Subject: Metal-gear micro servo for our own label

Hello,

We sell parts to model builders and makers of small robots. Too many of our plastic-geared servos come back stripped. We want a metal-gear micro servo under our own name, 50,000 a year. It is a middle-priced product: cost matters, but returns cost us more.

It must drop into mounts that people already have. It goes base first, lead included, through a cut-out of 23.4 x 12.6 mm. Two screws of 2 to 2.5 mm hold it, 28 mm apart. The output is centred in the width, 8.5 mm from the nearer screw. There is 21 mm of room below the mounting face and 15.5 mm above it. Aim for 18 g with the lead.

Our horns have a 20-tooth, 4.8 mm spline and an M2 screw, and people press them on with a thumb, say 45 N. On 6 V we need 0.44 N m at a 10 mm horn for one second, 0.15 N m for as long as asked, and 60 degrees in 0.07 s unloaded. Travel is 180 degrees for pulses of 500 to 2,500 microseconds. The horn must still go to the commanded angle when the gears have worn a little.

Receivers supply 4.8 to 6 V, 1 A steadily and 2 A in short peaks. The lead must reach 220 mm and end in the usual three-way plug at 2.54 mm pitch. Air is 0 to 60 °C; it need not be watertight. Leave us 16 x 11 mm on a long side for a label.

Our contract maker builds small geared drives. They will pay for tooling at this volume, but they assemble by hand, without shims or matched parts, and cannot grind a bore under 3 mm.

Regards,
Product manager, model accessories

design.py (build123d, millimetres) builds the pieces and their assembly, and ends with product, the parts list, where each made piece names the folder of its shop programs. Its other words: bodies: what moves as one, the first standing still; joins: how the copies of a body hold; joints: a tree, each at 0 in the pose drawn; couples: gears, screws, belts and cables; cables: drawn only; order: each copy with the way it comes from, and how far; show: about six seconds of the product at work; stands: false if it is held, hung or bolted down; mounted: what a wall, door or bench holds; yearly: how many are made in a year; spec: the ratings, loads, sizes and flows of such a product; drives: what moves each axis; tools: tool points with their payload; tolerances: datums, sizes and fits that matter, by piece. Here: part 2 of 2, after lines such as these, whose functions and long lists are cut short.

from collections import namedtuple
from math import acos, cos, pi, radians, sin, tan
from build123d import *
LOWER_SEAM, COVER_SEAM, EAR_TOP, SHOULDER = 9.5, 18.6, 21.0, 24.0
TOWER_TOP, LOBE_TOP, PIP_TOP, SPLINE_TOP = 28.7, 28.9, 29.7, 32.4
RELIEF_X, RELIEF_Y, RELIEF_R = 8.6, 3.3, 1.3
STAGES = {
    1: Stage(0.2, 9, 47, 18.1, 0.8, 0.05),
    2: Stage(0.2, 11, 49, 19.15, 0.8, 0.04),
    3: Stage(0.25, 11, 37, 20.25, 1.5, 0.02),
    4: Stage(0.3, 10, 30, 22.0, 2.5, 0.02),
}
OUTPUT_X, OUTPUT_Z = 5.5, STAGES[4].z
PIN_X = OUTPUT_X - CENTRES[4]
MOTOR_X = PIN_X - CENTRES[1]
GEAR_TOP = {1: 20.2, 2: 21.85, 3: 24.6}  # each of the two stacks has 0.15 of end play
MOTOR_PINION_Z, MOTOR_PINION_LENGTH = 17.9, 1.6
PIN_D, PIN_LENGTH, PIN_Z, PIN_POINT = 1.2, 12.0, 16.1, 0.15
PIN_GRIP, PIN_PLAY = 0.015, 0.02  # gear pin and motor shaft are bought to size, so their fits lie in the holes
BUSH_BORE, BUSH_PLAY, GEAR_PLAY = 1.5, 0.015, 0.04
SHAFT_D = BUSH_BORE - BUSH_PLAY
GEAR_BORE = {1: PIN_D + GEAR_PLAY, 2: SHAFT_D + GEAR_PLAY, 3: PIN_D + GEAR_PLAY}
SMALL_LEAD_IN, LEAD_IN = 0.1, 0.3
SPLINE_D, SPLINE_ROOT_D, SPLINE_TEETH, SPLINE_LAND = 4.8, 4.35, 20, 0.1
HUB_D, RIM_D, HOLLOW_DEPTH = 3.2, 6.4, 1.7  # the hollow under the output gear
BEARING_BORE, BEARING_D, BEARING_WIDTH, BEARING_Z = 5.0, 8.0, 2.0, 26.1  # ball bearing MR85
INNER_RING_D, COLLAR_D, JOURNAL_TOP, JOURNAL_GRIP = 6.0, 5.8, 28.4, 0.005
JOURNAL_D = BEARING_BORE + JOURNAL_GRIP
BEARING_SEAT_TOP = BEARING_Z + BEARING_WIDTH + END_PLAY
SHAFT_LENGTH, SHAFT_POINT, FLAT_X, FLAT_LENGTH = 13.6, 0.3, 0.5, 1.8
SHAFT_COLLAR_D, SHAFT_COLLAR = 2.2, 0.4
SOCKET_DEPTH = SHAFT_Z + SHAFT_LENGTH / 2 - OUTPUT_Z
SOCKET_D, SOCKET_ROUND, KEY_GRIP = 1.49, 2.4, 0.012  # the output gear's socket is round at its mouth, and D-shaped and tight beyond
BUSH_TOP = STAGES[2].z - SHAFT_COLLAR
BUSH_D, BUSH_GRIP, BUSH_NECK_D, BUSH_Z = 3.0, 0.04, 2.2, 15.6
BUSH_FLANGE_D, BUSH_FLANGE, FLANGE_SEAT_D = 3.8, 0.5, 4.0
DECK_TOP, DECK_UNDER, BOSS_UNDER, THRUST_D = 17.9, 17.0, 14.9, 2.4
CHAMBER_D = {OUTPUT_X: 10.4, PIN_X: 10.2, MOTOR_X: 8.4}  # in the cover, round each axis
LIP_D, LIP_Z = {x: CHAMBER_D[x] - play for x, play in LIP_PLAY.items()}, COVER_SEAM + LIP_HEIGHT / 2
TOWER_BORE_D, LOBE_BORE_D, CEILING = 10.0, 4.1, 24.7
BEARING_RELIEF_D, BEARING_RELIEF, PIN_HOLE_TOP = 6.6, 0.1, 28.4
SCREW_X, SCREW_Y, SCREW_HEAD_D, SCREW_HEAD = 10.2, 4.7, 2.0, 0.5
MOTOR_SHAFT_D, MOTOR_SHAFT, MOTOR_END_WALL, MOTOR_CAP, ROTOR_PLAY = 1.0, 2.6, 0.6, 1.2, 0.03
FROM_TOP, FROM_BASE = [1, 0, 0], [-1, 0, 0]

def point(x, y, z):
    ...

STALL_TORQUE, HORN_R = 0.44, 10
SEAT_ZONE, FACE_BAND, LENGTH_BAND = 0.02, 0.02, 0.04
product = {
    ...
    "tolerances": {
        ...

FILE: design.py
        "Top cover": {"general": "ISO 2768-fH", "datums": [[-SCREW_X, RELIEF_Y, 0], [OUTPUT_X + CHAMBER_D[OUTPUT_X] / 2, 0, LIP_Z - COVER_SEAM]], "features": [
            {"at": [OUTPUT_X, 0, LIP_Z - COVER_SEAM], "d": CHAMBER_D[OUTPUT_X], "size": "H7"},
            {"at": [MOTOR_X, 0, LIP_Z - COVER_SEAM], "d": CHAMBER_D[MOTOR_X], "size": "H8", "position": SEAT_ZONE},
            {"at": [PIN_X, 0, BEARING_Z - COVER_SEAM], "d": PIN_D + PIN_PLAY, "size": "H7", "position": SEAT_ZONE},
            {"at": [OUTPUT_X, 0, BEARING_Z + BEARING_WIDTH / 2 - COVER_SEAM], "d": BEARING_D, "size": "H7", "position": SEAT_ZONE},
            {"at": [PIN_X, PIN_D, CEILING - COVER_SEAM], "place": FACE_BAND},
            {"at": [OUTPUT_X, (BEARING_D + BEARING_RELIEF_D) / 4, BEARING_SEAT_TOP - COVER_SEAM], "place": FACE_BAND}]},
        "Bush": {"general": "ISO 2768-fH", "datums": [[(BUSH_D + BUSH_FLANGE_D) / 4, 0, DECK_TOP - BUSH_FLANGE - BUSH_Z]], "features": [
            {"at": [0, 0, 1], "d": BUSH_D + BUSH_GRIP, "size": "js7"},
            {"at": [0, 0, 1], "d": BUSH_BORE, "size": "H6"},
            {"at": [BUSH_NECK_D / 2 - SMALL_LEAD_IN, 0, BUSH_TOP - BUSH_Z], "place": FACE_BAND}]},
        "Sensor shaft": {"general": "ISO 2768-fH", "datums": [[SHAFT_COLLAR_D / 2 - SMALL_LEAD_IN, 0, -SHAFT_COLLAR / 2]], "features": [
            *[{"at": [0, 0, end * SHAFT_LENGTH / 4], "d": SHAFT_D, "size": "h5"} for end in (-1, 1)],
            {"at": [SHAFT_COLLAR_D / 2 - SMALL_LEAD_IN, 0, SHAFT_COLLAR / 2], "place": FACE_BAND},
            {"at": [0, 0, SHAFT_LENGTH / 2], "place": FACE_BAND}]},
        "Output gear": {"datums": [[HUB_D / 2 - LEAD_IN, 0, 0]], "features": [
            {"at": [0, 0, BEARING_Z + BEARING_WIDTH / 2 - OUTPUT_Z], "d": JOURNAL_D, "size": "h5"},
            {"at": [0, 0, SOCKET_ROUND / 2], "d": SOCKET_D, "size": "JS9", "position": SEAT_ZONE},
            {"at": [0, 0, SOCKET_DEPTH], "place": LENGTH_BAND},
            {"at": [-COLLAR_D / 2 + SMALL_LEAD_IN, 0, BEARING_Z - OUTPUT_Z], "place": LENGTH_BAND}]},
        **{name: {"datums": [[STAGES[n].module * STAGES[n].wheel / 4, 0, 0]], "features": [
            {"at": [0, 0, STAGES[n].width], "d": GEAR_BORE[n], "size": "JS9"},
            {"at": [GEAR_BORE[n] / 2 + SMALL_LEAD_IN, 0, GEAR_TOP[n] - STAGES[n].z], "place": LENGTH_BAND}]}
           for n, name in enumerate(("First gear", "Second gear", "Third gear"), 1)},
        "Motor pinion": {"features": [{"at": [0, 0, MOTOR_PINION_LENGTH / 2], "d": MOTOR_SHAFT_D - PIN_GRIP, "size": "H6"}]},
    },
    "spec": {"grams": 18, "volts": 6, "celsius": [0, 60],
             "loads": [{"joint": "output", "newton_metres": STALL_TORQUE},
                       {"on": "Output gear-1", "newtons": 45, "way": FROM_BASE, "at": point(OUTPUT_X, SPLINE_ROOT_D / 3, SPLINE_TOP)}],  # a thumb puts the horn on
             "mates": [["Output gear-1", "M2"], ["Top cover-1", "holes 28"]]},
}
